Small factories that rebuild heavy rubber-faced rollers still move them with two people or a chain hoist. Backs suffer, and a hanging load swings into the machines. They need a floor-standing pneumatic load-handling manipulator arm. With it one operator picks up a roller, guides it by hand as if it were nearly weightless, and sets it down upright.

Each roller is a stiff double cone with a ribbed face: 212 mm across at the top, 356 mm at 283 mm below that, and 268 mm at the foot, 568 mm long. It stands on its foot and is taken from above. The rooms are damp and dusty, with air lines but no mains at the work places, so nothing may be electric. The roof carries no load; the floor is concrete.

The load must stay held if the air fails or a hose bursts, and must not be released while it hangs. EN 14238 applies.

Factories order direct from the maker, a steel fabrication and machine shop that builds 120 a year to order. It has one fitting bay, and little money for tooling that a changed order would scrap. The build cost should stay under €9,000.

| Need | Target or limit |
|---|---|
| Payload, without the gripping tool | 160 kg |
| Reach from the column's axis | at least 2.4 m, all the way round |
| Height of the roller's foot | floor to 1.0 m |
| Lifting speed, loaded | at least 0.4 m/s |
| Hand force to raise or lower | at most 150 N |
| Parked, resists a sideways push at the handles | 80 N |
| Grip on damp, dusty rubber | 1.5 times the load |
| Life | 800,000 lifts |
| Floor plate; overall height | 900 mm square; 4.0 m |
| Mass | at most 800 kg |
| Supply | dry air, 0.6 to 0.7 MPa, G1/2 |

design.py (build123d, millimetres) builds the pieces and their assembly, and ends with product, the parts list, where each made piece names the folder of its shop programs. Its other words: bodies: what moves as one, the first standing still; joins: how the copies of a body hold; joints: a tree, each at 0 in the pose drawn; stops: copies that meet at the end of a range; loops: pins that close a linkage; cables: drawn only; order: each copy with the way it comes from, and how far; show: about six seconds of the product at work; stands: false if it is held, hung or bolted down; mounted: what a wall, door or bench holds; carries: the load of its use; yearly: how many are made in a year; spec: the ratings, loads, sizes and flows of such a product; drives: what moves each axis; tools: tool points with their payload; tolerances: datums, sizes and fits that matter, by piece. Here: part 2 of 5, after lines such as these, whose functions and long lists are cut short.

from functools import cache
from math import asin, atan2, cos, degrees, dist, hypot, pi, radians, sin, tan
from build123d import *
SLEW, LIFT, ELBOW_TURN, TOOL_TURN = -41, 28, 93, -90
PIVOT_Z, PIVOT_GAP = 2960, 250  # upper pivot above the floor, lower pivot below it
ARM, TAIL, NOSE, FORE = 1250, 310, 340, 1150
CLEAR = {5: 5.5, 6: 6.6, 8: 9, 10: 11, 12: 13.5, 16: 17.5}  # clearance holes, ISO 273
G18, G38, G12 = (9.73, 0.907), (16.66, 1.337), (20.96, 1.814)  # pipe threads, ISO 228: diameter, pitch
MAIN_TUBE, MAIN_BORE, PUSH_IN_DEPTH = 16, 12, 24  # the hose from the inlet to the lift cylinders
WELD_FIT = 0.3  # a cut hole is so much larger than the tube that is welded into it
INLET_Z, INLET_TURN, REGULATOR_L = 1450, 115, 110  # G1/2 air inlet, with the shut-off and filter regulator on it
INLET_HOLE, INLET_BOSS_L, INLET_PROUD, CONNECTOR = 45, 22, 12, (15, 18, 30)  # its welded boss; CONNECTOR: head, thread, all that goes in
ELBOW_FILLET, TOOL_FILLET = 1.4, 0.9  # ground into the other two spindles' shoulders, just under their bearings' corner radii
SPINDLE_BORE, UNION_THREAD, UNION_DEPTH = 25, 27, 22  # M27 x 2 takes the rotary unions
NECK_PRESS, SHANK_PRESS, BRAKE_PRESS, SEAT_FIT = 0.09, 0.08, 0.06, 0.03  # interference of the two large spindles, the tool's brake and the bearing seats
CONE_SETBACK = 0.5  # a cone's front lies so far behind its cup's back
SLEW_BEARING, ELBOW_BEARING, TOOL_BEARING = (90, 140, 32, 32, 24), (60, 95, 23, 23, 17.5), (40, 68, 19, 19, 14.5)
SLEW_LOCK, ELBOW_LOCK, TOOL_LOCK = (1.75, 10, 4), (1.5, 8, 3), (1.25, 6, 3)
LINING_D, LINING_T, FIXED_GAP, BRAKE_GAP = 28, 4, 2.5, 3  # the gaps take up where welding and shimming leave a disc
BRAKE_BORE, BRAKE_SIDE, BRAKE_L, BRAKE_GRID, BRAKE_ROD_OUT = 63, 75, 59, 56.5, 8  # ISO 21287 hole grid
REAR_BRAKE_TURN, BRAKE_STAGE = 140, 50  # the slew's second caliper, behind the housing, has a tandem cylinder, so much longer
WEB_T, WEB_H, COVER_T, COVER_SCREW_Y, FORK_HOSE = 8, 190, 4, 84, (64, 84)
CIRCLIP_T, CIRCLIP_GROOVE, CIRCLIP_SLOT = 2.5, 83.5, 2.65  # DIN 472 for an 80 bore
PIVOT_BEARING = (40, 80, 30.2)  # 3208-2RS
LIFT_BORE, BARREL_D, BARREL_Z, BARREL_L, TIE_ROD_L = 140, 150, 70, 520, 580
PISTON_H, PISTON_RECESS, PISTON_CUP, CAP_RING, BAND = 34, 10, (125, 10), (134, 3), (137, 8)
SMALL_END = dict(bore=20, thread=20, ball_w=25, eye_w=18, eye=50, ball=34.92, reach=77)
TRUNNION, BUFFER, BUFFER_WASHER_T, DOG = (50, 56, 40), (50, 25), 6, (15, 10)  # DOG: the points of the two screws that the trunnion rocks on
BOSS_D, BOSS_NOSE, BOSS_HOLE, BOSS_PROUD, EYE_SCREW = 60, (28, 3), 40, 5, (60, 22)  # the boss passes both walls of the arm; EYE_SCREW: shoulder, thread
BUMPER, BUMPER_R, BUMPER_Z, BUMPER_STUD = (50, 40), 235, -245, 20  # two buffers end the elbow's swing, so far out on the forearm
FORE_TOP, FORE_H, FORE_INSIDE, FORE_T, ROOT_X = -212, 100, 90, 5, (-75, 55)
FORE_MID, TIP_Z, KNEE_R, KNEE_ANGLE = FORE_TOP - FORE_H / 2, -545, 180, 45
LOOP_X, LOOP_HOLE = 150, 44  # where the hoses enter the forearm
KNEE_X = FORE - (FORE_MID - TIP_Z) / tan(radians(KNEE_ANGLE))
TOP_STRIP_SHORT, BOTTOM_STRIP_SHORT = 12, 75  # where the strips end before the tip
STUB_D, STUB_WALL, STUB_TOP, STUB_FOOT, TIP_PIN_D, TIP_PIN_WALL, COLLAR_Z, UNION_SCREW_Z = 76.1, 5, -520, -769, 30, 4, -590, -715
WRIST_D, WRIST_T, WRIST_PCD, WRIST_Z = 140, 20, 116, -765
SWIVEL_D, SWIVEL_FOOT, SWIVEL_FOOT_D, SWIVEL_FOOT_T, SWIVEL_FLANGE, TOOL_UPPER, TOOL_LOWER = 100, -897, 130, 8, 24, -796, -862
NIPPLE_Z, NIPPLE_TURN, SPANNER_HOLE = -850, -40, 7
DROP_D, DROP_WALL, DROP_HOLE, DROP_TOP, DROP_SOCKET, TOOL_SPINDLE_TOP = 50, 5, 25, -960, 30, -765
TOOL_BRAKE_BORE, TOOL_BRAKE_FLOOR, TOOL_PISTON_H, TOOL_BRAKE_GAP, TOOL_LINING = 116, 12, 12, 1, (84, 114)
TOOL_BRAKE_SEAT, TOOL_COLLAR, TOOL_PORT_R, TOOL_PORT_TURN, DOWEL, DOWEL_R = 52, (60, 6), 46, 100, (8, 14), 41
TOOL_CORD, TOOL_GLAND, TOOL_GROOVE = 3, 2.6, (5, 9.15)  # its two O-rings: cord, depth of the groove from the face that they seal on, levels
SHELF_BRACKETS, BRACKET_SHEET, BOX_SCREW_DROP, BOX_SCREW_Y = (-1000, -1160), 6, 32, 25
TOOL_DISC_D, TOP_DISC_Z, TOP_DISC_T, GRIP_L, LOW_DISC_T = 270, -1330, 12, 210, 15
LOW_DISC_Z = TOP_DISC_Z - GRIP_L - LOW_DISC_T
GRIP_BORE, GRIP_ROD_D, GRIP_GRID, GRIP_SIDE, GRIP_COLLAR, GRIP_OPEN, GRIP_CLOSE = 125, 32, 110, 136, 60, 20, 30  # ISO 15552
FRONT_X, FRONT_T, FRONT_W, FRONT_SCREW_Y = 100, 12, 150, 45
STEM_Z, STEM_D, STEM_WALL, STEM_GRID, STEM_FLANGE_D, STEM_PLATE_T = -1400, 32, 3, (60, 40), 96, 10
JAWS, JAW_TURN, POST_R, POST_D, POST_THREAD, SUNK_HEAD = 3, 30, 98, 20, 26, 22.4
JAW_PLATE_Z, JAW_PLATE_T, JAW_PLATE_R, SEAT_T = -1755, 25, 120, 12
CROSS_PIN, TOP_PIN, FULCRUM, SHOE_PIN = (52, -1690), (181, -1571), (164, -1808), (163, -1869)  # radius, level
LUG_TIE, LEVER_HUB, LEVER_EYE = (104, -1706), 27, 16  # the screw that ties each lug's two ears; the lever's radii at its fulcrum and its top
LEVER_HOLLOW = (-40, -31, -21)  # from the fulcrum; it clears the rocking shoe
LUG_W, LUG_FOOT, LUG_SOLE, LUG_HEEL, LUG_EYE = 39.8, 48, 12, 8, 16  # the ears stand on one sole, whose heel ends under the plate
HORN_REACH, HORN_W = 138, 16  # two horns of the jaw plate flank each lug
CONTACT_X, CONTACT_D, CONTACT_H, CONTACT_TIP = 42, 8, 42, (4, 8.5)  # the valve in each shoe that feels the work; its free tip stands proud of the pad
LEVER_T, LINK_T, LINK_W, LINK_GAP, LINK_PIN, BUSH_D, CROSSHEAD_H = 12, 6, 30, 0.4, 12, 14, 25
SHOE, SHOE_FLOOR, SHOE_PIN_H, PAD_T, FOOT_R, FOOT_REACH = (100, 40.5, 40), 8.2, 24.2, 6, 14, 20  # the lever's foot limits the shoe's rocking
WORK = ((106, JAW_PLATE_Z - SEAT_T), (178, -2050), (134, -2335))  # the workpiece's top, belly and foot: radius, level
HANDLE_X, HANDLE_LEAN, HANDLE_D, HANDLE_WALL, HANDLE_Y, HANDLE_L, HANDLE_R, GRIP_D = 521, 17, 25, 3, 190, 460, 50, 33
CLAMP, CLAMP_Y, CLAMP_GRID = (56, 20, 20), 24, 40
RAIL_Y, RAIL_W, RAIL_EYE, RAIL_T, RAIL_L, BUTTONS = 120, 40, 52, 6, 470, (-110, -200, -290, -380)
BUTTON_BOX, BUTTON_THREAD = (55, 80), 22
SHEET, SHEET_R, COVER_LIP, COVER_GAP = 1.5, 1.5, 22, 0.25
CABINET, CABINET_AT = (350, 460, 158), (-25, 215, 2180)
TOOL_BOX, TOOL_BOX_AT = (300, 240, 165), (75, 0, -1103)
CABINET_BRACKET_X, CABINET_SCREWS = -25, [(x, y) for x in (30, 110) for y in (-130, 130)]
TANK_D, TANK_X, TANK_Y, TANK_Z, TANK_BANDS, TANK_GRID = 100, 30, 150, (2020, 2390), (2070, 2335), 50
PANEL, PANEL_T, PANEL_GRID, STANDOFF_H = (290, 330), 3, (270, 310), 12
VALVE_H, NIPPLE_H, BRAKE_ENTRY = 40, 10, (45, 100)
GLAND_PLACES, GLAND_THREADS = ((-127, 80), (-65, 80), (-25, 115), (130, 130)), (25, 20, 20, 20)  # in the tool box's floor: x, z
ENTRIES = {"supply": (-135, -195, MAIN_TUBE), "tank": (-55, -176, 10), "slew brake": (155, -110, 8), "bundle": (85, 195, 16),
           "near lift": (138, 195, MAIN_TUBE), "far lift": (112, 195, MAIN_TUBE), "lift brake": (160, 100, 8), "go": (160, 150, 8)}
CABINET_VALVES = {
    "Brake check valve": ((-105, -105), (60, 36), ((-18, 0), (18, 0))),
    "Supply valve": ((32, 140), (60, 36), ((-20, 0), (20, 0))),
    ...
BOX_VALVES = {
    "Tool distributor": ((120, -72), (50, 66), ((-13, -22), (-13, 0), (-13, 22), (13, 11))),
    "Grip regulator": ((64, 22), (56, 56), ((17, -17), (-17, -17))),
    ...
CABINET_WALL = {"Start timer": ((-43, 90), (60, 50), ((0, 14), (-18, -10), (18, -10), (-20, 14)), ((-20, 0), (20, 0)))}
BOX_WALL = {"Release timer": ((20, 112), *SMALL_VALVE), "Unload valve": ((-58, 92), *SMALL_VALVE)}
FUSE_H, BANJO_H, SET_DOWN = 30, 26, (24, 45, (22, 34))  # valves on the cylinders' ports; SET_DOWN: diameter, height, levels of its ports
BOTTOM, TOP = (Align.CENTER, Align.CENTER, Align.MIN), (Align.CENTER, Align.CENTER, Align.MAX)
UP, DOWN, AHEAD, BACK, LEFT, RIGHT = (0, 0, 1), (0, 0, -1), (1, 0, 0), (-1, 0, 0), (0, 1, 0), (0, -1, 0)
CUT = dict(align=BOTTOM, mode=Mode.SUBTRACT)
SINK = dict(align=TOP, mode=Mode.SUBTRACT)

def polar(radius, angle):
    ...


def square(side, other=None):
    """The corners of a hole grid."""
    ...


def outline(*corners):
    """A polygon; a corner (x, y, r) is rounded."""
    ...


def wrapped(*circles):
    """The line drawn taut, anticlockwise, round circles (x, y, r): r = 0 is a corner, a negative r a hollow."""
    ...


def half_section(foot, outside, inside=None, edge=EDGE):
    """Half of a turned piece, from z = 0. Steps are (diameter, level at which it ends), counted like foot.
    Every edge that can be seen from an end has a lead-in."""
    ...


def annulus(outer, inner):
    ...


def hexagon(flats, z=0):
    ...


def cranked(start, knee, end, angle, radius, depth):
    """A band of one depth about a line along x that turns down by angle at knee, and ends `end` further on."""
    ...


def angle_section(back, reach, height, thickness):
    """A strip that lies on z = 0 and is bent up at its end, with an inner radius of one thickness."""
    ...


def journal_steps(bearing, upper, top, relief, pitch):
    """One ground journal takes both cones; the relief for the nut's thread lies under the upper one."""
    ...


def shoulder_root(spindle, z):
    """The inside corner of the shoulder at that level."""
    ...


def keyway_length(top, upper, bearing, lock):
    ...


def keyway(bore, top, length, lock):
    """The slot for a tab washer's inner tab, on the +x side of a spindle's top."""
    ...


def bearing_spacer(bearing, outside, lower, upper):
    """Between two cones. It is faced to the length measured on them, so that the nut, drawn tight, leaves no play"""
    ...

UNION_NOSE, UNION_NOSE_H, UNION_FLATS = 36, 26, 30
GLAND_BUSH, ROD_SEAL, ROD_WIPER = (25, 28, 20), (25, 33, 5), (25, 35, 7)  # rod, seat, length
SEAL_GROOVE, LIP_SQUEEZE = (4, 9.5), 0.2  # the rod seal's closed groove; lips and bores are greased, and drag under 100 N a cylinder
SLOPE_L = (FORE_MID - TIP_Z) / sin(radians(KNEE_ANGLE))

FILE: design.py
def gooseneck_strip(side, short, holes):
    """side: 1 for the top, -1 for the bottom. It lies on z = 0."""
    offset = side * (FORE_H - FORE_T) / 2
    mitre = offset * tan(radians(KNEE_ANGLE / 2))
    band = cranked(ROOT_X[1], KNEE_X + mitre, SLOPE_L + mitre - short, KNEE_ANGLE, KNEE_R + offset, FORE_T)
    with BuildPart() as strip:
        extrude(Plane.XZ * Pos(0, FORE_T / 2) * band, FORE_INSIDE / 2, both=True)
        for x in holes:
            with Locations((x, 0)):
                Cylinder(LOOP_HOLE / 2, FORE_T, **CUT)
    return strip.part


def make_top_strip():
    return gooseneck_strip(1, TOP_STRIP_SHORT, [])


def make_bottom_strip():
    return gooseneck_strip(-1, BOTTOM_STRIP_SHORT, [LOOP_X])


def make_stub_tube():
    with BuildPart() as tube:
        extrude(annulus(STUB_D, STUB_D - 2 * STUB_WALL), STUB_TOP - STUB_FOOT)
        with Locations((0, 0, TIP_Z - STUB_FOOT)):
            Cylinder(TIP_PIN_D / 2, STUB_D, rotation=(90, 0, 0), mode=Mode.SUBTRACT)
        with Locations(Location((0, STUB_D / 2, UNION_SCREW_Z - STUB_FOOT), (-90, 0, 0))):
            Cylinder(8 / 2, 2 * STUB_WALL, **SINK)
    return tube.part


def make_stub_collar():
    with BuildPart() as collar:
        with BuildSketch():
            RectangleRounded(FORE_INSIDE + 14, FORE_INSIDE, 25)
            Circle((STUB_D + WELD_FIT) / 2, mode=Mode.SUBTRACT)
        extrude(amount=WEB_T)
    return collar.part


def make_tip_pin():
    with BuildPart() as pin:
        extrude(annulus(TIP_PIN_D, TIP_PIN_D - 2 * TIP_PIN_WALL), FORE_INSIDE + 2 * FORE_T)
    return pin.part


def make_wrist_flange():
    with BuildPart() as flange:
        extrude(annulus(WRIST_D, STUB_D + WELD_FIT), WRIST_T)
        with PolarLocations(WRIST_PCD / 2, 6):
            Cylinder(CLEAR[10] / 2, WRIST_T, **CUT)
    return flange.part


# ================================================================ tool swivel and frame
GREASE_POINTS = [Rot(0, 0, NIPPLE_TURN + turn) * Location((SWIVEL_D / 2, 0, NIPPLE_Z), (0, 90, 0)) for turn in (0, 180)]


def make_swivel_housing():
    seat = TOOL_BEARING[1] - SEAT_FIT
    outside = [(SWIVEL_FOOT_D, SWIVEL_FOOT + SWIVEL_FOOT_T), (SWIVEL_D, WRIST_Z - SWIVEL_FLANGE), (WRIST_D, WRIST_Z)]
    inside = [(seat, TOOL_LOWER), (TOOL_BEARING[1] - 8, TOOL_UPPER), (seat, TOOL_UPPER + 18), (TOOL_BEARING[1] + 2, STUB_FOOT - 1), (STUB_D + WELD_FIT, WRIST_Z)]
    with BuildPart() as housing:
        revolve(half_section(SWIVEL_FOOT, outside, inside), Axis.Z)
        with Locations((0, 0, WRIST_Z - SWIVEL_FOOT)), PolarLocations(WRIST_PCD / 2, 6):
            Cylinder(10 / 2, SWIVEL_FLANGE, **SINK)
        with Locations((0, 0, -SWIVEL_FOOT)), Locations(GREASE_POINTS):
            Cylinder(8 / 2, SWIVEL_D / 2 - 25, **SINK)
    return housing.part


TOOL_LINING_Z = SWIVEL_FOOT - TOOL_BRAKE_GAP - LINING_T
TOOL_PISTON_Z = TOOL_LINING_Z - TOOL_PISTON_H
TOOL_BRAKE_Z = TOOL_PISTON_Z - TOOL_BRAKE_FLOOR
TOOL_SPINDLE_FOOT = DROP_TOP - DROP_SOCKET
TOOL_KEYWAY = keyway_length(TOOL_SPINDLE_TOP, TOOL_UPPER, TOOL_BEARING, TOOL_LOCK)
TOOL_PISTON = (DROP_D + 0.2, TOOL_BRAKE_BORE - 0.2)
DOWELS = [(-DOWEL_R, 0), (DOWEL_R, 0)]


def make_tool_spindle():
    outside = [(DROP_D - 2 * DROP_WALL - WELD_FIT, DROP_TOP), (DROP_D, TOOL_BRAKE_Z - TOOL_COLLAR[1]), (TOOL_COLLAR[0], TOOL_BRAKE_Z),
               (TOOL_BRAKE_SEAT + BRAKE_PRESS, TOOL_PISTON_Z), (DROP_D, TOOL_LOWER - TOOL_BEARING[2]),
               *journal_steps(TOOL_BEARING, TOOL_UPPER, TOOL_SPINDLE_TOP, 4, 1.5)]
    with BuildPart() as spindle:
        revolve(half_section(TOOL_SPINDLE_FOOT, outside, [(SPINDLE_BORE, TOOL_SPINDLE_TOP - UNION_DEPTH), (UNION_THREAD, TOOL_SPINDLE_TOP)]), Axis.Z)
        fillet(shoulder_root(spindle, TOOL_LOWER - TOOL_BEARING[2] - TOOL_SPINDLE_FOOT), TOOL_FILLET)
        add(keyway(TOOL_BEARING[0], TOOL_SPINDLE_TOP - TOOL_SPINDLE_FOOT, TOOL_KEYWAY, TOOL_LOCK), mode=Mode.SUBTRACT)
    return spindle.part


def make_tool_bearing_spacer():
    return bearing_spacer(TOOL_BEARING, DROP_D, TOOL_LOWER, TOOL_UPPER)


def make_tool_brake_cylinder():
    top = SWIVEL_FOOT - TOOL_BRAKE_GAP
    with BuildPart() as pot:
        revolve(half_section(TOOL_BRAKE_Z, [(SWIVEL_FOOT_D, top)], [(TOOL_BRAKE_SEAT, TOOL_PISTON_Z), (TOOL_BRAKE_BORE, top)], 1), Axis.Z)
        with Locations(polar(TOOL_PORT_R, TOOL_PORT_TURN)):
            Cylinder(G18[0] / 2, TOOL_BRAKE_FLOOR, **CUT)
        with Locations([(x, y, TOOL_BRAKE_FLOOR) for x, y in DOWELS]):
            Cylinder(DOWEL[0] / 2, DOWEL[1] / 2, **SINK)
        with PolarLocations(SWIVEL_FOOT_D / 2, 4), Locations(Location((0, 0, TOOL_BRAKE_FLOOR / 2), (0, 90, 0))):
            Cylinder(SPANNER_HOLE / 2, 5, **SINK)  # for a pin spanner, which holds the spindle while its nut is set
    return pot.part


def make_tool_brake_piston():
    """5,000 N on one ring of lining hold 99 N m at a friction of 0.4. It slides on two dowels; its weight and the O-rings' spring take it back."""
    (bore, land), (low, high) = TOOL_PISTON, TOOL_GROOVE
    outside = [(land, low), (TOOL_BRAKE_BORE - 2 * TOOL_GLAND, high), (land, TOOL_PISTON_H)]
    inside = [(TOOL_BRAKE_BORE - 10, 1), (bore, low), (DROP_D + 2 * TOOL_GLAND, high), (bore, TOOL_PISTON_H)]  # the recess lets the air under it
    with BuildPart() as piston:
        revolve(half_section(0, outside, inside), Axis.Z)
        with Locations(DOWELS):
            Cylinder(DOWEL[0] / 2 + 0.1, DOWEL[1] / 2 + 1, **CUT)
    return piston.part


DROP_FOOT = TOP_DISC_Z + TOP_DISC_T


def make_drop_tube():
    with BuildPart() as tube:
        extrude(annulus(DROP_D, DROP_D - 2 * DROP_WALL), DROP_TOP - DROP_FOOT)
        with Locations(Location((0, 0, TOOL_BOX_AT[2] - DROP_FOOT), (0, 90, 0))):
            Cylinder(DROP_HOLE / 2, DROP_D, **CUT)  # the hose bundle leaves here
    return tube.part


@cache
def make_box_bracket():
    reach = TOOL_BOX_AT[0]
    with BuildPart() as bracket:
        extrude(angle_section(-38, reach, 46, BRACKET_SHEET), 38, both=True)
        Cylinder((DROP_D + WELD_FIT) / 2, BRACKET_SHEET, **CUT)
        with Locations([Location((reach, y, BOX_SCREW_DROP), (0, 90, 0)) for y in (-BOX_SCREW_Y, BOX_SCREW_Y)]):
            Cylinder(6 / 2, BRACKET_SHEET, **SINK)
    return bracket.part


FRONT_SCREWS = [(FRONT_X + FRONT_T / 2, y) for y in (-FRONT_SCREW_Y, FRONT_SCREW_Y)]
JAW_ANGLES = [JAW_TURN + k * 360 / JAWS for k in range(JAWS)]
POSTS = [polar(POST_R, angle + 180 / JAWS) for angle in JAW_ANGLES]


def make_top_disc():
    with BuildPart() as disc:
        extrude(annulus(TOOL_DISC_D, 20), TOP_DISC_T)
        with Locations(square(GRIP_GRID)):
            Cylinder(CLEAR[12] / 2, TOP_DISC_T, **CUT)
    return disc.part


def make_lower_disc():
    with BuildPart() as disc:
        extrude(annulus(TOOL_DISC_D, GRIP_COLLAR + WELD_FIT), LOW_DISC_T)
        for places, hole in ((square(GRIP_GRID), CLEAR[12]), (FRONT_SCREWS, CLEAR[6]), (POSTS, 10)):
            with Locations(places):
                Cylinder(hole / 2, LOW_DISC_T, **CUT)
    return disc.part


def make_front_plate():
    """y = 0 is its foot. The lower two rows of holes take the stem for a shorter operator."""
    with BuildPart() as plate:
        Box(FRONT_W, GRIP_L, FRONT_T, align=(Align.CENTER, Align.MIN, Align.MIN))
        with Locations((0, STEM_Z - STEM_GRID[1] - TOP_DISC_Z + GRIP_L)), GridLocations(*STEM_GRID, 2, 4):
            Cylinder(8 / 2, FRONT_T, **CUT)
        with Locations([Location((y, 0, FRONT_T / 2), (-90, 0, 0)) for _, y in FRONT_SCREWS]):
            Cylinder(6 / 2, 15, **CUT)
    return plate.part


# ================================================================ gripper
JAW_PLATE_TOP = JAW_PLATE_Z + JAW_PLATE_T
LEVER_SLOT = LEVER_T + 2 * LINK_GAP
LINK_L = dist(CROSS_PIN, TOP_PIN)


@cache
def make_post():
    length = LOW_DISC_Z - JAW_PLATE_TOP
    with BuildPart() as post:
        revolve(half_section(0, [(POST_D, length), (7.6, length + 2.5), (10, length + LOW_DISC_T - 1)], [(10, POST_THREAD), (0, length + LOW_DISC_T - 1)]), Axis.Z)
        with Locations((0, 0, length - 25)):
            Cylinder(SPANNER_HOLE / 2, POST_D, rotation=(90, 0, 0), mode=Mode.SUBTRACT)  # for a tommy bar
    return post.part


def make_jaw_plate():
    notch, jaws = LUG_W + WELD_FIT, [Rot(0, 0, angle) for angle in JAW_ANGLES]
    tip, root = notch / 2 + HORN_W, polar(JAW_PLATE_R - 1, 35)
    with BuildPart() as plate:
        with BuildSketch():
            add(annulus(2 * JAW_PLATE_R, 56))
            with Locations(jaws):
                add(outline((root[0], -root[1]), (HORN_REACH, -tip, 10), (HORN_REACH, tip, 10), root))
                with Locations((JAW_PLATE_R, 0)):
                    Rectangle(notch, notch, align=(Align.MIN, Align.CENTER), mode=Mode.SUBTRACT)
        extrude(amount=JAW_PLATE_T, dir=UP)
        with Locations(POSTS):
            Cylinder(CLEAR[10] / 2, JAW_PLATE_T, **CUT)
    return plate.part


def from_fulcrum(point):
    return point[0] - FULCRUM[0], point[1] - FULCRUM[1]


@cache
def make_jaw_lug():
    """A clevis that stands on the jaw plate and reaches down through a notch in its rim. The fulcrum pulls outward with 11.5 kN;
    fillets of 10 run all round it, above and below the plate (6 beside the seat ring). The plate has 70 MPa at their toes: 2 million grips."""
    (rim, foot), tie = from_fulcrum((JAW_PLATE_R, JAW_PLATE_TOP)), from_fulcrum(LUG_TIE)
    toe, heel = rim - LUG_FOOT, foot - JAW_PLATE_T - LUG_HEEL
    side = wrapped((toe, foot, 0), (rim, foot, 0), (rim, heel, 0), (0, 0, LUG_EYE), (rim + 22, foot - 6, 30), (*tie, 13), (toe, foot + LUG_SOLE, 0))
    with BuildPart() as lug:
        extrude(side, LUG_W, dir=UP)
        with BuildSketch(Plane.XY.offset(LUG_W / 2)):  # the slot leaves the sole
            Circle(JAW_PLATE_R + LUG_FOOT)
            with Locations((rim + LUG_SOLE, foot + LUG_SOLE)):
                Rectangle(JAW_PLATE_R, JAW_PLATE_R, align=Align.MAX, mode=Mode.SUBTRACT)
        extrude(amount=LEVER_SLOT / 2, both=True, mode=Mode.SUBTRACT)
        with Locations((0, 0), tie):
            Cylinder(LINK_PIN / 2, LUG_W, **CUT)
    return lug.part


def make_seat_ring():
    with BuildPart() as ring:
        extrude(annulus(2 * POST_R + 30, 2 * POST_R - 40), SEAT_T)
        with Locations([(x, -y, SEAT_T) for x, y in POSTS]):  # it is fitted face down
            CounterSinkHole(CLEAR[10] / 2, SUNK_HEAD / 2, counter_sink_angle=90)
    return ring.part


def make_crosshead():
    reach = CROSS_PIN[0] + LINK_W / 2
    with BuildPart() as head:
        with BuildSketch() as star:
            Circle(28)
            with PolarLocations(reach / 2, JAWS):
                Rectangle(reach, LEVER_T)
            fillet(star.vertices().filter_by(lambda v: hypot(v.X, v.Y) < 29), 8.5)
            Circle(UNION_THREAD / 2 + 0.5, mode=Mode.SUBTRACT)
        extrude(amount=CROSSHEAD_H / 2, both=True)
        with PolarLocations(CROSS_PIN[0], JAWS):
            Cylinder(BUSH_D / 2, LEVER_T, rotation=(90, 0, 0), mode=Mode.SUBTRACT)
    return head.part


WORK_SLOPE = degrees(atan2(WORK[1][0] - WORK[0][0], WORK[0][1] - WORK[1][1]))
SHOE_ROCK = degrees(asin((SHOE_PIN_H - SHOE_FLOOR - FOOT_R) / FOOT_REACH))


@cache
def make_lever():
    """At the sensor valve's 0.5 MPa each jaw presses with 7,000 N, and at 0.6 with 8,400. On the work's cone the three
    then hold 2.1 and 2.5 times the rated load at a friction of 0.42 (dusty or damp), and 4 times or more at 0.6."""
    top, shoe = from_fulcrum(TOP_PIN), from_fulcrum(SHOE_PIN)
    heel, toe = (tuple(Vector(shoe) + Vector(polar(FOOT_REACH, WORK_SLOPE + turn)))[:2] for turn in (90, -90))
    with BuildPart() as lever:
        extrude(wrapped((0, 0, LEVER_HUB), LEVER_HOLLOW, (*heel, FOOT_R), (*toe, FOOT_R), (0, 0, LEVER_HUB), (*top, LEVER_EYE)), LEVER_T, dir=UP)
        with Locations((0, 0), top, shoe):
            Cylinder(BUSH_D / 2, LEVER_T, **CUT)
    return lever.part


@cache
def make_link():
    with BuildPart() as link:
        extrude(wrapped((0, 0, LINK_W / 2), (LINK_L, 0, LINK_W / 2)), LINK_T, dir=UP)
        with Locations((0, 0), (LINK_L, 0)):
            Cylinder(LINK_PIN / 2, LINK_T, **CUT)
    return link.part


@cache
def make_jaw_shoe():
    """Its face lies on z = 0; it rocks on the lever's tip, and so lies flat on the work."""
    (length, width, height), half = SHOE, SHOE[0] / 2
    side = outline((-half, 0), (half, 0), (half, 18), (15, height), (-15, height), (-half, 18))
    with BuildPart() as shoe:
        extrude(Plane.XZ * side, width / 2, both=True)
        with Locations((0, 0, SHOE_FLOOR)):
            Box(length, LEVER_SLOT, height, **CUT)
        with Locations((0, 0, SHOE_PIN_H)):
            Cylinder(LINK_PIN / 2, width, rotation=(90, 0, 0), mode=Mode.SUBTRACT)
        with Locations((CONTACT_X, 0)):
            Cylinder(CONTACT_D / 2, SHOE_FLOOR, **CUT)
    return shoe.part


@cache
def make_jaw_pad():
    with BuildPart() as pad:
        with BuildSketch():
            RectangleRounded(*SHOE[:2], 4)
            with GridLocations(2 * CONTACT_X, 0, 2, 1):  # for the contact valve's tip, either way round
                Circle(CONTACT_TIP[0] / 2 + 1, mode=Mode.SUBTRACT)
        extrude(amount=PAD_T)
    return pad.part


# ================================================================ handlebars
STEM_START = FRONT_X + FRONT_T + STEM_PLATE_T
STEM_END = HANDLE_X - 0.5 - CLAMP[1] - STEM_PLATE_T


def make_stem_flange():
    with BuildPart() as flange:
        extrude(annulus(STEM_FLANGE_D, 14), STEM_PLATE_T)
        with Locations(square(*STEM_GRID)):
            Cylinder(CLEAR[8] / 2, STEM_PLATE_T, **CUT)
    return flange.part


def make_stem():
    with BuildPart() as stem:
        extrude(annulus(STEM_D, STEM_D - 2 * STEM_WALL), STEM_END - STEM_START)
    return stem.part


def make_stem_plate():
    with BuildPart() as plate:
        with BuildSketch():
            RectangleRounded(2 * CLAMP_Y + CLAMP[2] + 4, CLAMP[0] + 4, 5)
        extrude(amount=STEM_PLATE_T)
        with Locations(square(2 * CLAMP_Y, CLAMP_GRID)):
            Cylinder(6 / 2, STEM_PLATE_T, **CUT)
    return plate.part


@cache
def make_clamp_half():
    """The bar's axis is z; a gap of 1 between the two halves lets the screws squeeze it."""
    width, depth, thickness = CLAMP
    with BuildPart() as half:
        with BuildSketch():
            with Locations((0.5 + depth / 2, 0)):
                Rectangle(depth, width)
            Circle(HANDLE_D / 2, mode=Mode.SUBTRACT)
        extrude(amount=thickness)
        with Locations([Location((0, y, thickness / 2), (0, 90, 0)) for y in (-CLAMP_GRID / 2, CLAMP_GRID / 2)]):
            Cylinder(CLEAR[6] / 2, depth + 1, **CUT)
    return half.part


def make_handlebar():
    with BuildPart() as bar:
        with BuildLine(Plane.YZ) as path:
            FilletPolyline((-HANDLE_Y, -HANDLE_L), (-HANDLE_Y, 0), (HANDLE_Y, 0), (HANDLE_Y, -HANDLE_L), radius=HANDLE_R)
        sweep(Pos(0, -HANDLE_Y, -HANDLE_L) * annulus(HANDLE_D, HANDLE_D - 2 * HANDLE_WALL), path.line)
    return bar.part


@cache
def make_button_rail():
    with BuildPart() as rail:
        with BuildSketch():
            with Locations((0, 10 - RAIL_L / 2)):
                RectangleRounded(RAIL_W, RAIL_L, 8)
            with Locations([(0, y) for y in BUTTONS]):
                Circle(RAIL_EYE / 2)
                Circle(BUTTON_THREAD / 2 + 0.25, mode=Mode.SUBTRACT)  # 22 mm control hole, IEC 60947-5-1
            with Locations((0, 45 - RAIL_L)):
                SlotOverall(36, 8, rotation=90, mode=Mode.SUBTRACT)
        extrude(amount=RAIL_T)
    return rail.part


# ================================================================ enclosures
def tray(width, height, depth):
    """A folded tray with its back on z = 0; the sizes are outside."""
    bend = SHEET_R + SHEET
    with BuildPart() as part:
        for turn, (across, along) in zip((0, 90, 180, 270), [(width, height), (height, width)] * 2):
            extrude(Rot(0, 0, turn) * angle_section(0, across / 2, bend + 1, SHEET), along / 2 - bend, both=True)
            with Locations(Rot(0, 0, turn) * Pos((across - SHEET) / 2, 0, bend + 1)):
                Box(SHEET, along - 2 * SHEET - 0.4, depth - bend - 1, align=BOTTOM)
    return part.part


def cover_size(box):
    return box[0] + 2 * (SHEET + COVER_GAP), box[1] + 2 * (SHEET + COVER_GAP), COVER_LIP


def cover_screws(box, z):
    """Two in the top wall and two in the bottom one, facing outward."""
    return [Location((x * (box[0] / 2 - 45), y * box[1] / 2, z), (-90 * y, 0, 0)) for x in (-1, 1) for y in (-1, 1)]


def valve_screws(size):
    """A valve's two fixing holes lie on its longer side."""
    return [(s * (size[0] / 2 - 10), 0) if size[0] > size[1] else (0, s * (size[1] / 2 - 10)) for s in (-1, 1)]


def side_wall(box, y, z):
    """A valve's place inside the wall at -x."""
    return Plane((SHEET - box[0] / 2, y, z), x_dir=DOWN, z_dir=AHEAD).location


def in_cabinet(x, z):
    """A place on the head, seen on the cabinet's back wall."""
    return CABINET_AT[0] - x, z - CABINET_AT[2]


COVER_SCREW_Z, COVER_RISE, PILOT_HOLE, STANDOFF_D = 14, 3, 3.3, 7.1
TANK_SCREWS = [in_cabinet(TANK_X + s * TANK_GRID / 2, z) for z in TANK_BANDS for s in (-1, 1)]
BOX_SCREWS = [(s * BOX_SCREW_Y, z - BOX_SCREW_DROP - TOOL_BOX_AT[2]) for z in SHELF_BRACKETS for s in (-1, 1)]
GLANDS = [Location((x, -TOOL_BOX[1] / 2, z), (90, 0, 0)) for x, z in GLAND_PLACES]


def panel_screws(valves):
    return [(x + u, y + v) for (x, y), size, _ in valves.values() for u, v in valve_screws(size)]


def enclosure(size, holes, wall_valves):
    """holes: (places, diameter) in the back wall."""
    with BuildPart() as box:
        add(tray(*size))
        for places, diameter in holes:
            with Locations(places):
                Cylinder(diameter / 2, SHEET, **CUT)
        with Locations(cover_screws(size, size[2] + COVER_RISE - COVER_SCREW_Z)):
            Cylinder(PILOT_HOLE / 2, SHEET, **SINK)
        for at, _, _, screws in wall_valves.values():
            with Locations(side_wall(size, *at)), Locations(list(screws)):
                Cylinder(CLEAR[5] / 2, SHEET, **SINK)
    return box.part


def make_cabinet():
    entries = [([(x, y)], hose + 4) for x, y, hose in ENTRIES.values()]
    return enclosure(CABINET, [(CABINET_SCREWS + TANK_SCREWS, CLEAR[6]), (square(*PANEL_GRID), STANDOFF_D), *entries], CABINET_WALL)


def make_tool_box():
    holes = [(BOX_SCREWS, CLEAR[6]), (panel_screws(BOX_VALVES), CLEAR[5]), ([(0, 0)], 16 + 4), ([BRAKE_ENTRY], 8 + 4)]
    with BuildPart() as box:
        add(enclosure(TOOL_BOX, holes, BOX_WALL))
        for at, d in zip(GLANDS, GLAND_THREADS):
            with Locations(at):
                Cylinder((d + 0.5) / 2, SHEET, **SINK)  # M25 and M20 conduit glands
    return box.part


def cover(box):
    size = cover_size(box)
    with BuildPart() as part:
        add(tray(*size))
        with Locations(cover_screws((box[0], size[1]), COVER_SCREW_Z)):
            Cylinder(4.5 / 2, SHEET, **SINK)
    return part.part


def make_cabinet_cover():
    return cover(CABINET)


def make_box_cover():
    return cover(TOOL_BOX)


def make_valve_panel():
    with BuildPart() as panel:
        with BuildSketch():
            RectangleRounded(*PANEL, 6)
            with Locations(square(*PANEL_GRID) + panel_screws(CABINET_VALVES)):
                Circle(CLEAR[5] / 2, mode=Mode.SUBTRACT)
        extrude(amount=PANEL_T)
    return panel.part


# ================================================================ bought parts, to their catalogue sizes
FLATS = {5: 8, 6: 10, 8: 13, 10: 16, 12: 18, 16: 24, 20: 30, 24: 36, 27: 41}
KEY = {5: 4, 6: 5, 8: 6, 10: 8, 12: 10, 16: 14}
NUT_H = {8: 6.8, 10: 8.4, 12: 10.8, 16: 14.8, 20: 10, 24: 12, 27: 13.5}  # from M20 on they are thin nuts

def socket_screw(head, height, key, steps):
    """steps: (diameter, level) from the head, which bears on z = 0, down to the tip."""
    with BuildPart() as screw:
        Cylinder(head / 2, height, align=BOTTOM)
        chamfer(screw.edges().group_by(Axis.Z)[-1], height / 10)
        for diameter, length in steps:
            Cylinder(diameter / 2, length, align=TOP)
        extrude(hexagon(key, height), -0.55 * height, mode=Mode.SUBTRACT)
    return screw.part


@cache
def cap_screw(d, length):
    return socket_screw({5: 8.5}.get(d, FLATS[d]), d, KEY[d], [(d, length)])


@cache
def button_screw(d, length):
    return socket_screw({5: 9.5, 6: 10.5}[d], 0.55 * d, d - 2, [(d, length)])


@cache
def shoulder_screw(length):
    return socket_screw(18, 9, 6, [(LINK_PIN - 0.04, length), (10, length + 16)])


def eye_screw():
    return socket_screw(30, 14, 10, [(SMALL_END["bore"] - 0.04, EYE_SCREW[0]), (16, sum(EYE_SCREW))])


DOG_SCREW_L = 40


@cache
def dog_screw():
    with BuildPart() as screw:
        add(set_screw(20, DOG_SCREW_L - DOG[1]))
        Cylinder(DOG[0] / 2 - 0.05, DOG_SCREW_L, align=TOP)
    return screw.part


@cache
def bumper():
    """It seats on z = 0; its stud stands on a steel plate that is cast into it."""
    with BuildPart() as part:
        Cylinder(BUMPER[0] / 2, BUMPER[1], align=BOTTOM)
        fillet(part.edges().group_by(Axis.Z)[-1], 5)
        Cylinder(10 / 2, BUMPER_STUD, align=TOP)
    return part.part


@cache
def dowel():
    with BuildPart() as pin:
        Cylinder(DOWEL[0] / 2, DOWEL[1], align=BOTTOM)
        chamfer(pin.edges().filter_by(GeomType.CIRCLE), DOWEL[0] / 10)
    return pin.part


def countersunk_screw(d, length):
    with BuildPart() as screw:
        Cone(d / 2, 1.12 * d, 0.62 * d, align=TOP)
        Cylinder(d / 2, length, align=TOP)
        extrude(hexagon(0.6 * d), -0.4 * d, mode=Mode.SUBTRACT)
    return screw.part


@cache
def tapping_screw():
    with BuildPart() as screw:
        Cylinder(4, 3.1, align=BOTTOM)
        fillet(screw.edges().group_by(Axis.Z)[-1], 1.4)
        Cylinder(2.1, 6.1, align=TOP)
        with Locations((0, 0, -6.1)):
            Cone(0.4, 2.1, 3.4, align=TOP)
        with Locations((0, 0, 3.1)), PolarLocations(0, 2, 0, 180):
            Box(4.4, 0.9, 1.8, **SINK)
    return screw.part


def set_screw(d, length):
    with BuildPart() as screw:
        Cylinder(d / 2, length, align=TOP)
        extrude(hexagon(d / 2), -0.6 * d, mode=Mode.SUBTRACT)
    return screw.part


@cache
def hex_bolt(d, length):
    with BuildPart() as bolt:
        extrude(hexagon(FLATS[d]), 0.625 * d)
        Cylinder(d / 2, length, align=TOP)
    return bolt.part


@cache
def nut(d):
    with BuildPart() as part:
        extrude(hexagon(FLATS[d]), NUT_H[d])
        Cylinder(d / 2, NUT_H[d], **CUT)
    return part.part


@cache
def insert_nut():
    """M10, with its nylon insert on top."""
    with BuildPart() as part:
        add(nut(10))
        extrude(Pos(0, 0, NUT_H[10]) * annulus(15, 10), 3)
    return part.part


@cache
def circlip():
    """Sprung into its groove, with the gap at -y."""
    outer, lug, width, hole, gap = CIRCLIP_GROOVE / 2, 8.5, 7, 3, 10
    reach, across = outer - lug + hole, gap / 2 + hole
    turn = asin(across / reach)
    with BuildPart() as part:
        with BuildSketch() as flat:
            Circle(outer + width)
            with Locations((0, -0.2 * width)):
                Circle(outer - 0.8 * width, mode=Mode.SUBTRACT)
            with Locations(Rot(0, 0, degrees(turn)) * Pos(-gap / 4, -outer)):
                Rectangle(2 * hole + gap / 2, 2 * lug)
            mirror(about=Plane.YZ)
            Circle(outer, mode=Mode.INTERSECT)
            Rectangle(gap, 2 * outer, align=(Align.CENTER, Align.MAX), mode=Mode.SUBTRACT)
            fillet(flat.vertices(), 0.2 * width)
            with Locations([(side * across, -reach * cos(turn)) for side in (-1, 1)]):
                Circle(hole / 2, mode=Mode.SUBTRACT)
        extrude(amount=CIRCLIP_T)
    return part.part


@cache
def ring(bore, outside, height):
    """Washers, bushes, buffers and standoffs."""
    with BuildPart() as part:
        extrude(annulus(outside, bore), height)
    return part.part


@cache
def stud(d, length):
    with BuildPart() as rod:
        Cylinder(d / 2, length, align=TOP)
    return rod.part


@cache
def o_ring(bore, cord):
    with BuildPart() as part:
        Torus((bore + cord) / 2, cord / 2)
    return part.part


def shaft_nut(bore, outside, height):
    with BuildPart() as part:
        extrude(annulus(outside, bore), height)
        with PolarLocations(outside / 2, 4):
            Box(6, 7, height, **CUT)
    return part.part


def tab_washer(nut_size, lock):
    """Its inner tab lies in the spindle's keyway, and one outer tab is bent up into a slot of the nut."""
    (bore, outside, _), (thickness, width, depth) = nut_size, lock
    with BuildPart() as part:
        with BuildSketch():
            add(annulus(outside - 6, bore + 0.1))
            with PolarLocations(outside / 2 - 3, 13, 180):
                Rectangle(10, 6)
            Circle(outside / 2 + 2, mode=Mode.INTERSECT)
            with Locations((bore / 2, 0)):
                Rectangle(2 * depth - 1, width - 0.3)
            with Locations((-outside / 2 + 2.8 - thickness, 0)):
                Rectangle(8, 7, align=(Align.MAX, Align.CENTER), mode=Mode.SUBTRACT)
        extrude(amount=thickness)
        with Locations((-outside / 2 + 2.8 - thickness / 2, 0)):
            Box(thickness, 6, thickness + 4, align=BOTTOM)
    return part.part


@cache
def lip_seal(bore, outside, width):
    r, out, w = bore / 2, outside / 2, width
    section = outline((r + 0.22 * w, 0), (out, 0), (out, w), (out - 0.2 * w, w), (out - 0.2 * w, 0.28 * w), (r + 0.33 * w, 0.28 * w),
                      (r + 0.33 * w, 0.95 * w), (r + 0.2 * w, 0.95 * w), (r, 0.75 * w), (r, 0.68 * w), (r + 0.2 * w, 0.28 * w))
    with BuildPart() as seal:
        revolve(Plane.XZ * section, Axis.Z)
    return seal.part


@cache
def rod_seal():
    r, out, h = ROD_SEAL[0] / 2, ROD_SEAL[1] / 2, ROD_SEAL[2]
    section = outline((r + 0.1, 0), (out - 0.1, 0), (out + LIP_SQUEEZE, h), (out - 0.8, h), ((r + out) / 2, 0.4 * h), (r + 0.8, h), (r - LIP_SQUEEZE, h))
    with BuildPart() as seal:
        revolve(Plane.XZ * section, Axis.Z)
    return seal.part


@cache
def rod_wiper():
    """Its lip points up, out of the gland."""
    r, out, h = ROD_WIPER[0] / 2, ROD_WIPER[1] / 2, ROD_WIPER[2]
    with BuildPart() as wiper:
        revolve(Plane.XZ * outline((r + 1.5, 0), (out, 0), (out, h), (r + 2.5, h), (r + 0.7, h + 3), (r - 0.1, h + 3), (r + 1.5, h - 2)), Axis.Z)
    return wiper.part


@cache
def piston_cup():
    """Its lips point up, toward the air."""
    r, out, h = PISTON_CUP[0] / 2, LIFT_BORE / 2, PISTON_CUP[1]
    section = outline((r + 0.1, 0), (out - 0.4, 0), (out + LIP_SQUEEZE, h), (out - 0.8, h), ((r + out) / 2, 0.3 * h), (r + 1.2, h), (r - 0.5, h))
    with BuildPart() as seal:
        revolve(Plane.XZ * section, Axis.Z)
    return seal.part


ROLLER_LEAN = 14


def roller_cone(bore, outside, width, inner):
    """The rollers' diameter, their distance from the common apex, its level, and their half angle."""
    roller, reach = 0.235 * (outside - bore), (bore + outside) / 4 / sin(radians(ROLLER_LEAN))
    return roller, reach, width - 0.53 * inner - reach * cos(radians(ROLLER_LEAN)), atan2(roller / 2, reach)


@cache
def taper_cup(bore, outside, width, inner, outer):
    """The outer ring's back lies on z = 0, the inner ring's on z = width."""
    _, _, apex, half = roller_cone(bore, outside, width, inner)
    slope = tan(radians(ROLLER_LEAN) + half)
    with BuildPart() as cup:
        Cylinder(outside / 2, outer, align=BOTTOM)
        fillet(cup.edges().group_by(Axis.Z)[0], 1.5)
        Cone(0.04 - apex * slope, 0.04 + (outer - apex) * slope, outer, **CUT)
    return cup.part


@cache
def taper_cone(bore, outside, width, inner, outer, corner=1.5):
    roller, reach, apex, half = roller_cone(bore, outside, width, inner)
    slope, length, count = tan(radians(ROLLER_LEAN) - half), 0.66 * inner, int(1.35 * (bore + outside) / roller)
    low, high = width - 0.87 * inner, width - 0.19 * inner
    r_low, r_high = (low - apex) * slope + 0.3, (high - apex) * slope + 0.3
    race = outline((bore / 2, width - inner + CONE_SETBACK), (r_low + 0.12 * roller, width - inner + CONE_SETBACK), (r_low + 0.12 * roller, low), (r_low, low),
                   (r_high, high), (r_high + 0.35 * roller, high), (r_high + 0.35 * roller, width), (bore / 2, width, corner))
    with BuildPart() as cone:
        revolve(Plane.XZ * race, Axis.Z)
        with Locations([Rot(0, 0, 360 * (k + 0.5) / count) * Pos(0, 0, apex) * Rot(0, ROLLER_LEAN, 0) * Pos(0, 0, reach) for k in range(count)]):
            Cone((reach - length / 2) * tan(half), (reach + length / 2) * tan(half), length)
    return cone.part


@cache
def pivot_ring(outer):
    bore, outside, width = PIVOT_BEARING
    pitch, ball = (bore + outside) / 4, 5.5
    with BuildPart() as part:
        extrude(annulus(outside, 2 * pitch - 7.8) if outer else annulus(2 * pitch - 8, bore), width)
        with Locations((0, 0, 0.28 * width), (0, 0, 0.72 * width)):
            Torus(pitch, ball + 0.04 * outer, mode=Mode.SUBTRACT if outer else Mode.ADD)
    return part.part


@cache
def rod_end(female, bore, thread, ball_w, eye_w, eye, ball, reach):
    with BuildPart() as body:
        Cylinder(eye / 2, eye_w, rotation=(90, 0, 0))
        fillet(body.edges().filter_by(GeomType.CIRCLE), 0.15 * eye_w)
        with Locations((0, 0, -reach)):
            Cylinder(0.69 * thread if female else thread / 2, reach - (ball + eye) / 4, align=BOTTOM)
        if female:
            extrude(hexagon(FLATS[thread], -reach), thread / 2)
            with Locations((0, 0, -reach)):
                Cylinder(thread / 2, 1.75 * thread, **CUT)
        Sphere(ball / 2 + 0.03, mode=Mode.SUBTRACT)
    return body.part


@cache
def rod_end_ball(bore, ball_w, ball, **_):
    with BuildPart() as part:
        Sphere(ball / 2, rotation=(90, 0, 0))
        Box(ball + 1, ball_w, ball + 1, mode=Mode.INTERSECT)
        Cylinder(bore / 2, ball_w, rotation=(90, 0, 0), mode=Mode.SUBTRACT)
    return part.part


def fitting_size(tube):
    """A push-in fitting's body diameter, the height of an elbow's axis, and its reach."""
    return 1.4 * tube + 4, tube + 6, 1.5 * tube + 12


@cache
def push_in(thread, tube, elbow):
    """It seats on z = 0; an elbow takes its tube from +x."""
    body, height, reach = fitting_size(tube)
    with BuildPart() as fitting:
        Cylinder(thread / 2, 7, align=TOP)
        extrude(hexagon(max(thread + 3, body + 1)), 6)
        Cylinder(body / 2, height if elbow else reach, align=BOTTOM)
        if elbow:
            with Locations(Location((-body / 2 - 0.5, 0, height), (0, 90, 0))):
                Cylinder(body / 2 + 0.3, reach + body / 2 + 0.5, align=BOTTOM)
            with Locations(Location((-tube / 2, 0, height), (0, 90, 0))):
                Cylinder(tube / 2 + 0.1, reach + tube, **CUT)
        else:
            with Locations((0, 0, reach)):
                Cylinder(tube / 2 + 0.1, 1.5 * tube, **SINK)
        with Locations((0, 0, -7)):
            Cylinder(0.4 * tube, 7 + height, **CUT)
    return fitting.part


def banjo_top(tube):
    return fitting_size(tube)[1] + BANJO_H


@cache
def banjo_valve(thread, tube):
    """An elbow with a valve in its head; the pilot's 4 mm tube comes from above."""
    body, height, _ = fitting_size(tube)
    with BuildPart() as part:
        add(push_in(thread, tube, True))
        with Locations((0, 0, height + tube / 2 + 1)):
            Cylinder(body / 2 + 1, BANJO_H - tube / 2 - 11, align=BOTTOM)
            Cylinder(5, BANJO_H - tube / 2 - 1, align=BOTTOM)
        with Locations((0, 0, banjo_top(tube))):
            Cylinder(2.1, 10, **SINK)
    return part.part


@cache
def flow_fuse(thread, flats, bore):
    with BuildPart() as part:
        Cylinder(thread / 2, 7, align=TOP)
        extrude(hexagon(flats), FUSE_H)
        Cylinder(bore / 2, 2 * FUSE_H, mode=Mode.SUBTRACT)
        with Locations((0, 0, FUSE_H)):
            Cylinder(thread / 2, 11, **SINK)
    return part.part


@cache
def set_down_valve():
    """It senses through its stud; the signal passes by two push-in ports toward +x."""
    diameter, height, ports = SET_DOWN
    with BuildPart() as part:
        Cylinder(G18[0] / 2, 7, align=TOP)
        extrude(hexagon(17), 12)
        with Locations((0, 0, 12)):
            Cylinder(diameter / 2, height - 12, align=BOTTOM)
            Cylinder(6, height - 4, align=BOTTOM)  # the setting screw
        with Locations([Location((diameter / 2, 0, z), (0, 90, 0)) for z in ports]):
            Cylinder(2.1, 9, **SINK)
        with Locations((0, 0, -7)):
            Cylinder(2, 15, **CUT)
    return part.part


@cache
def contact_valve():
    """It seats on z = 0, and its 4 mm tube leaves toward -x. It bleeds that tube until the work presses its tip in."""
    # The tip is drawn pressed flush with the pad, in one with the body
    with BuildPart() as part:
        Cylinder(CONTACT_TIP[0] / 2, SHOE_FLOOR + PAD_T, align=TOP)
        Cylinder(CONTACT_D / 2, SHOE_FLOOR, align=TOP)
        Cylinder(CONTACT_D / 2 + 1, CONTACT_H, align=BOTTOM)
        extrude(hexagon(13, CONTACT_H - 7), 14)
        with Locations(Location((0, 0, CONTACT_H), (0, -90, 0))):
            Cylinder(4.5, 14, align=BOTTOM)
            Cylinder(2.1, 14, **CUT)
    return part.part


def drain_elbow():
    height = fitting_size(10)[1]
    with BuildPart() as part:
        add(push_in(G38[0], 10, True))
        with Locations((0, 0, height + 7)):
            Cylinder(5, 12, align=BOTTOM)
        with Locations((0, 0, height + 19)):
            Box(20, 4, 7, align=BOTTOM)  # the cock's wing
    return part.part


def inlet_connector():
    """Its head has the G1/2 socket; the push-in at its other end swivels on the hose."""
    head, threaded, length = CONNECTOR
    with BuildPart() as part:
        extrude(hexagon(32), head)
        Cylinder(UNION_THREAD / 2, threaded, align=TOP)
        Cylinder(MAIN_TUBE / 2 + 3.5, length, align=TOP)
        Cylinder(MAIN_BORE / 2, 2 * length, mode=Mode.SUBTRACT)
        with Locations((0, 0, head)):
            Cylinder(G12[0] / 2, 12, **SINK)
        with Locations((0, 0, -length)):
            Cylinder(MAIN_TUBE / 2 + 0.1, PUSH_IN_DEPTH, **CUT)
    return part.part


def filter_regulator():
    """The air runs down z, through shut-off, filter and regulator into its stud; +x is down."""
    side, foot = 56, 12
    with BuildPart() as unit:
        Cylinder(G12[0] / 2, 7, align=TOP)
        extrude(hexagon(24), foot)
        with Locations((0, 0, foot)):
            Box(side, side, REGULATOR_L - foot, align=BOTTOM)
        middle, valve_z = foot + side / 2, REGULATOR_L - 19
        for turn, z, diameter, length in (((0, 90, 0), middle, 44, 95), ((0, 90, 0), middle, 10, 110), ((0, -90, 0), middle, 38, 55),
                                          ((0, -90, 0), valve_z, 30, 28), ((90, 0, 0), middle, 40, 20)):  # bowl, drain, knob, shut-off, gauge
            with Locations(Location((0, 0, z), turn) * Pos(0, 0, side / 2)):
                Cylinder(diameter / 2, length, align=BOTTOM)
        Cylinder(6.1, 3 * REGULATOR_L, mode=Mode.SUBTRACT)
        with Locations((0, 0, REGULATOR_L)):
            Cylinder(G12[0] / 2, 12, **SINK)
    return unit.part


@cache
def silencer(thread):
    with BuildPart() as part:
        Cylinder(thread / 2, 7, align=TOP)
        extrude(hexagon(thread + 3), 5)
        Cone(thread / 2, thread / 3, 26, align=BOTTOM)
        with Locations((0, 0, -7)):
            Cylinder(thread / 4, 26, **CUT)
    return part.part


@cache
def grease_nipple():
    with BuildPart() as part:
        Cylinder(8 / 2, 5.5, align=TOP)
        extrude(hexagon(9), 3)
        revolve(Plane.XZ * outline((0, 3), (2.5, 3), (2.5, 6), (3.25, 7), (2.2, 10), (0, 10)), Axis.Z)
    return part.part


UNION_D, UNION_HEX, UNION_L, TOOL_UNION_L = 50, 10, 70, 95  # rotary unions


@cache
def union_stem(bore, key=0):
    """Its foot takes the hose in a push-in socket; key: a hexagon socket that is reached through the body."""
    with BuildPart() as stem:
        Cylinder(UNION_THREAD / 2, 16, align=TOP)
        extrude(hexagon(32), UNION_HEX)
        Cylinder(12, UNION_HEX + 50, align=BOTTOM)
        with Locations((0, 0, UNION_HEX + 20)):
            Cylinder(16, 12, align=BOTTOM)  # its bearing
        Cylinder(bore / 2 + 0.1, 4 * UNION_L, mode=Mode.SUBTRACT)
        with Locations((0, 0, -16)):
            Cylinder(MAIN_TUBE / 2 + 0.1, PUSH_IN_DEPTH, **CUT)
        if key:
            extrude(hexagon(key, UNION_HEX + 50), -key, mode=Mode.SUBTRACT)
    return stem.part


def union_body(length, nose=0):
    with BuildPart() as body:
        with Locations((0, 0, UNION_HEX + 2)):
            Cylinder(UNION_D / 2, length, align=BOTTOM)
            Cylinder(12.05, 48.1, **CUT)
        if nose:
            with BuildSketch(Plane.XY.offset(UNION_HEX + 2 + length)):
                Circle(UNION_NOSE / 2)
                Rectangle(UNION_FLATS, 2 * UNION_NOSE, mode=Mode.INTERSECT)
            extrude(amount=nose)
        with Locations((0, 0, UNION_HEX + 19.95)):
            Cylinder(16.05, 12.1, **CUT)
        Cylinder(8.5, 4 * length, mode=Mode.SUBTRACT)
        if nose:
            with Locations((0, 0, UNION_HEX + 2 + length + nose)):
                Cylinder(G12[0] / 2, 12, **SINK)
        else:
            with Locations((0, UNION_D / 2, UNION_HEX + 25)):
                Box(8.4, 8, length, **CUT)  # the groove for the screw that keeps it from turning
    return body.part


def brake_length(stages):
    return BRAKE_L + (stages - 1) * BRAKE_STAGE


def brake_port(stages):
    return Location((0, -BRAKE_SIDE / 2, brake_length(stages) - 18), (90, 0, 0))


@cache
def brake_cylinder(stages):
    """Its front face lies on z = 0, and the rod comes out toward -z."""
    length = brake_length(stages)
    with BuildPart() as body:
        for z in (0, length - 9):
            with BuildSketch(Plane.XY.offset(z)):
                RectangleRounded(BRAKE_SIDE, BRAKE_SIDE, 8)
            extrude(amount=9)
        Cylinder(BRAKE_BORE / 2 + 3, length, align=BOTTOM)
        with Locations(square(BRAKE_GRID)):
            Cylinder(6.5, length, align=BOTTOM)
            Cylinder(CLEAR[6] / 2, length, **CUT)
        with Locations(brake_port(stages)):
            Cylinder(8, 8, align=TOP)
            Cylinder(G18[0] / 2, 12, **SINK)
        with Locations([(0, 0, 9 + k * BRAKE_STAGE) for k in range(stages)]):
            Cylinder(BRAKE_BORE / 2, 24, **CUT)
        Cylinder(8.05, 9 + length - BRAKE_L, **CUT)
        with Locations((0, -BRAKE_SIDE / 2 + 11, length - 18)):
            Cylinder(2, 11, **SINK)
    return body.part


@cache
def brake_rod(stages):
    with BuildPart() as rod:
        with Locations((0, 0, -BRAKE_ROD_OUT)):
            Cylinder(8, 19 + BRAKE_ROD_OUT + (stages - 1) * BRAKE_STAGE, align=BOTTOM)
            Cylinder(10 / 2, 16, **CUT)
        with Locations([(0, 0, 19 + k * BRAKE_STAGE) for k in range(stages)]):
            Cylinder(BRAKE_BORE / 2 - 0.05, 13.9, align=BOTTOM)
    return rod.part


GRIP_CAP, GRIP_PORTS, GRIP_THREAD_L = 45, (22, GRIP_L - 22), 54
SWITCH_TURN, SWITCH_Y, SWITCH_PORTS = -25, -GRIP_BORE / 2 - 20, (118, 130, 142)  # the end switch on the barrel


def grip_cylinder():
    """Its front face lies on z = 0, and the rod comes out toward -z."""
    with BuildPart() as body:
        for z in (0, GRIP_L - GRIP_CAP):
            with BuildSketch(Plane.XY.offset(z)):
                RectangleRounded(GRIP_SIDE, GRIP_SIDE, 13)
            extrude(amount=GRIP_CAP)
        Cylinder(GRIP_BORE / 2 + 4, GRIP_L, align=BOTTOM)
        Cylinder(GRIP_COLLAR / 2, LOW_DISC_T + 3, align=TOP)
        with Locations(square(GRIP_GRID)):
            Cylinder(6, GRIP_L, align=BOTTOM)  # tie rods
        with Locations(Rot(0, 0, SWITCH_TURN) * Pos(0, SWITCH_Y + 9, SWITCH_PORTS[1])):
            Box(16, 18, 40)
        with Locations([Rot(0, 0, SWITCH_TURN) * Location((0, SWITCH_Y, z), (90, 0, 0)) for z in SWITCH_PORTS]):
            Cylinder(2.1, 10, **SINK)
        with Locations((0, 0, 0), (0, 0, GRIP_L)), Locations(square(GRIP_GRID)):
            Cylinder(12 / 2, 2 * 22, mode=Mode.SUBTRACT)
        with Locations((0, 0, GRIP_CAP)):
            Cylinder(GRIP_BORE / 2, GRIP_L - 2 * GRIP_CAP, **CUT)
            Cylinder(GRIP_ROD_D / 2 + 0.05, 2 * GRIP_CAP, **SINK)
        for z, inward in zip(GRIP_PORTS, (CUT, SINK)):
            with Locations(Location((0, -GRIP_SIDE / 2, z), (90, 0, 0))):
                Cylinder(G12[0] / 2, 22, **SINK)
            with Locations((0, 16 - GRIP_SIDE / 2, z)):
                Cylinder(4, GRIP_CAP, **inward)
    return body.part


def grip_rod():
    shoulder = CROSS_PIN[1] + CROSSHEAD_H / 2 - LOW_DISC_Z - LOW_DISC_T
    piston = GRIP_CAP + GRIP_OPEN + 0.05
    with BuildPart() as rod:
        with Locations((0, 0, piston)):
            Cylinder(GRIP_BORE / 2 - 0.05, GRIP_L - 2 * GRIP_CAP - GRIP_OPEN - GRIP_CLOSE - 0.1, align=BOTTOM)
            Cylinder(GRIP_ROD_D / 2, piston - shoulder, align=TOP)
        with Locations((0, 0, shoulder)):
            Cylinder(UNION_THREAD / 2, GRIP_THREAD_L, align=TOP)
    return rod.part


@cache
def lining(diameter):
    with BuildPart() as part:
        Cylinder(diameter / 2, LINING_T, align=BOTTOM)
    return part.part


def reservoir():
    """It stands on z = 0, with a foot toward +y under each band."""
    length, reach = TANK_Z[1] - TANK_Z[0], CABINET_AT[1] - TANK_Y
    with BuildPart() as tank:
        Cylinder(TANK_D / 2, length, align=BOTTOM)
        fillet(tank.edges().filter_by(GeomType.CIRCLE), 30)
        for z in TANK_BANDS:
            with Locations((0, 0, z - TANK_Z[0])):
                Cylinder(TANK_D / 2 + 3, 14)
                Box(TANK_GRID + 16, reach, 14, align=(Align.CENTER, Align.MIN, Align.CENTER))
                with Locations([Location((s * TANK_GRID / 2, reach, 0), (-90, 0, 0)) for s in (-1, 1)]):
                    Cylinder(6 / 2, 14, **SINK)
        with BuildPart(Plane.XY.offset(10), mode=Mode.SUBTRACT) as room:
            Cylinder(TANK_D / 2 - 2.5, length - 13, align=BOTTOM)
            fillet(room.edges().filter_by(GeomType.CIRCLE), 27.5)
        Cylinder(G38[0] / 2, 12, **CUT)
    return tank.part


def valve(size, ports, screws=None, knob=0):
    """A regulator has a knob and a gauge."""
    # Each valve is a block with its fittings as push-in ports on the front
    with BuildPart() as body:
        Box(*size, VALVE_H, align=BOTTOM)
        fillet(body.edges().filter_by(Axis.Z), 4)
        for x, y, *main in ports:
            tube = main[0] if main else 12
            with Locations((x, y, VALVE_H)):
                Cylinder(tube / 2 + 2.5, NIPPLE_H, align=BOTTOM)
                Cylinder(tube / 2 + 0.1, NIPPLE_H, **CUT)
        with Locations(list(screws or valve_screws(size))):
            Cylinder(5 / 2, 12, **CUT)
        if knob:
            with Locations(Location((0, size[1] / 2, VALVE_H / 2), (-90, 0, 0))):
                Cylinder(17, knob, align=BOTTOM)
            with Locations((0, size[1] / 2 - 12, VALVE_H)):
                Cylinder(16, NIPPLE_H, align=BOTTOM)
    return body.part


VALVES = CABINET_VALVES | BOX_VALVES | CABINET_WALL | BOX_WALL


def listed_valve(name, **parts):
    return valve(*VALVES[name][1:], **parts)


def fixing_holes(name):
    _, size, _, *screws = VALVES[name]
    return screws[0] if screws else valve_screws(size)


@cache
def button_box():
    """Its front lies on z = 0, with the valve inside it."""
    side, depth = BUTTON_BOX
    with BuildPart() as box:
        Box(side, side, depth, align=TOP)
        fillet(box.edges().filter_by(Axis.Z), 5)
        with Locations((0, 0, -3)):
            Box(side - 6, side - 6, depth - 6, **SINK)
            Box(30, 34, 50, align=TOP)
        Cylinder(BUTTON_THREAD / 2, 14, **SINK)
        with Locations((0, 0, 18 - depth)):
            Cylinder(6.1, side, rotation=(90, 0, 0), mode=Mode.SUBTRACT)  # tubes pass from box to box
    return box.part


BEZEL_H, GROMMET_LIP = 14, 1.5


@cache
def bezel():
    with BuildPart() as part:
        Cylinder(15, BEZEL_H, align=BOTTOM)
        chamfer(part.edges().group_by(Axis.Z)[-1], 1.5)
        Cylinder(BUTTON_THREAD / 2, RAIL_T + 10, align=TOP)
        with Locations((0, 0, BEZEL_H)):
            Cylinder(7, 10, **SINK)
    return part.part


@cache
def button(diameter, height):
    with BuildPart() as cap:
        Cylinder(diameter / 2, height, align=BOTTOM)
        fillet(cap.edges().group_by(Axis.Z)[-1], min(0.7 * height, diameter / 3))
        Cylinder(7, 10, align=TOP)
    return cap.part


def toggle_lever():
    with BuildPart() as lever:
        Cone(11, 5, 12, align=BOTTOM)
        Cylinder(7, 10, align=TOP)
        with Locations(Location((0, 0, 6), (-15, 0, 0))):
            Cone(3.5, 6, 52, align=BOTTOM)
    return lever.part


@cache
def conduit_gland(d, conduit):
    with BuildPart() as gland:
        Cylinder(d / 2, 9, align=TOP)
        extrude(hexagon(d + 7), 7)
        Cylinder(d / 2 + 3, 34, align=BOTTOM)
        chamfer(gland.edges().group_by(Axis.Z)[-1], 2)
        Cylinder(conduit / 2 + 0.2, 80, mode=Mode.SUBTRACT)
    return gland.part


@cache
def gland_nut(d):
    with BuildPart() as part:
        extrude(hexagon(1.2 * d), 3)
        Cylinder(d / 2, 3, **CUT)
    return part.part


@cache
def grommet(hole, wall):
    """Its groove takes a wall that begins at z = GROMMET_LIP."""
    top = wall + 2 * GROMMET_LIP
    with BuildPart() as part:
        revolve(half_section(0, [(hole + 3, GROMMET_LIP), (hole, GROMMET_LIP + wall), (hole + 3, top)], [(hole - 3.6, top)], 0), Axis.Z)
    return part.part


@cache
def hand_grip():
    with BuildPart() as grip:
        with BuildLine(Plane.YZ) as path:
            leg = Line((HANDLE_Y, -HANDLE_L), (HANDLE_Y, -HANDLE_R))
            JernArc(leg @ 1, leg % 1, HANDLE_R, 60)
        sweep(Pos(0, HANDLE_Y, -HANDLE_L) * annulus(GRIP_D, HANDLE_D - 1), path.line)
    return grip.part


@cache
def tube_plug():
    with BuildPart() as plug:
        Cylinder(HANDLE_D / 2, 4, align=BOTTOM)
        fillet(plug.edges().group_by(Axis.Z)[-1], 3)
        Cylinder(HANDLE_D / 2 - HANDLE_WALL + 0.2, 12, align=TOP)  # over its ribs
        Cylinder(HANDLE_D / 2 - HANDLE_WALL - 2, 12, **SINK)
    return plug.part


def workpiece():
    """A stiff shell with a ribbed rubber face and a seam toward +x."""
    ribs, wall, top, skin = 10, 8, WORK[0][1], []
    for (r0, z0), (r1, z1) in zip(WORK, WORK[1:]):
        for k in range(ribs):
            skin += [(r0 + (r1 - r0) * (k + f) / ribs - groove, z0 - top + (z1 - z0) * (k + f) / ribs) for f, groove in ((0, 0), (0.4, 0), (0.5, 1.5), (0.6, 0))]
    with BuildPart() as work:
        revolve(Plane.XZ * outline(*skin, (WORK[2][0], WORK[2][1] - top), *[(r - wall, z - top) for r, z in WORK[::-1]]), Axis.Z)
        seam = outline(*[(r + 1, z - top) for r, z in WORK[:2]], *[(r - wall / 2, z - top) for r, z in WORK[1::-1]])
        extrude(Plane.XZ * seam, 2, both=True)
    return work.part


# ================================================================ frames of the links, in the pose
FLIP = Rot(180, 0, 0)
HEAD = Rot(0, 0, SLEW)
UPPER = HEAD * Pos(0, 0, PIVOT_Z) * Rot(0, -LIFT, 0)
LOWER = HEAD * Pos(0, 0, PIVOT_Z - PIVOT_GAP) * Rot(0, -LIFT, 0)
ELBOW = UPPER * Pos(ARM, 0, 0) * Rot(0, LIFT, 0)
KNUCKLE = ELBOW * Pos(NOSE, 0, 0)
FOREARM = KNUCKLE * Rot(0, 0, ELBOW_TURN)
WRIST = FOREARM * Pos(FORE, 0, 0)
TOOL = WRIST * Rot(0, 0, TOOL_TURN)
HANDLE = TOOL * Pos(HANDLE_X, 0, STEM_Z) * Rot(0, -HANDLE_LEAN, 0)
CABINET_FRAME = HEAD * Plane(CABINET_AT, x_dir=BACK, z_dir=LEFT).location
BOX_FRAME = TOOL * Plane(TOOL_BOX_AT, x_dir=LEFT, z_dir=AHEAD).location
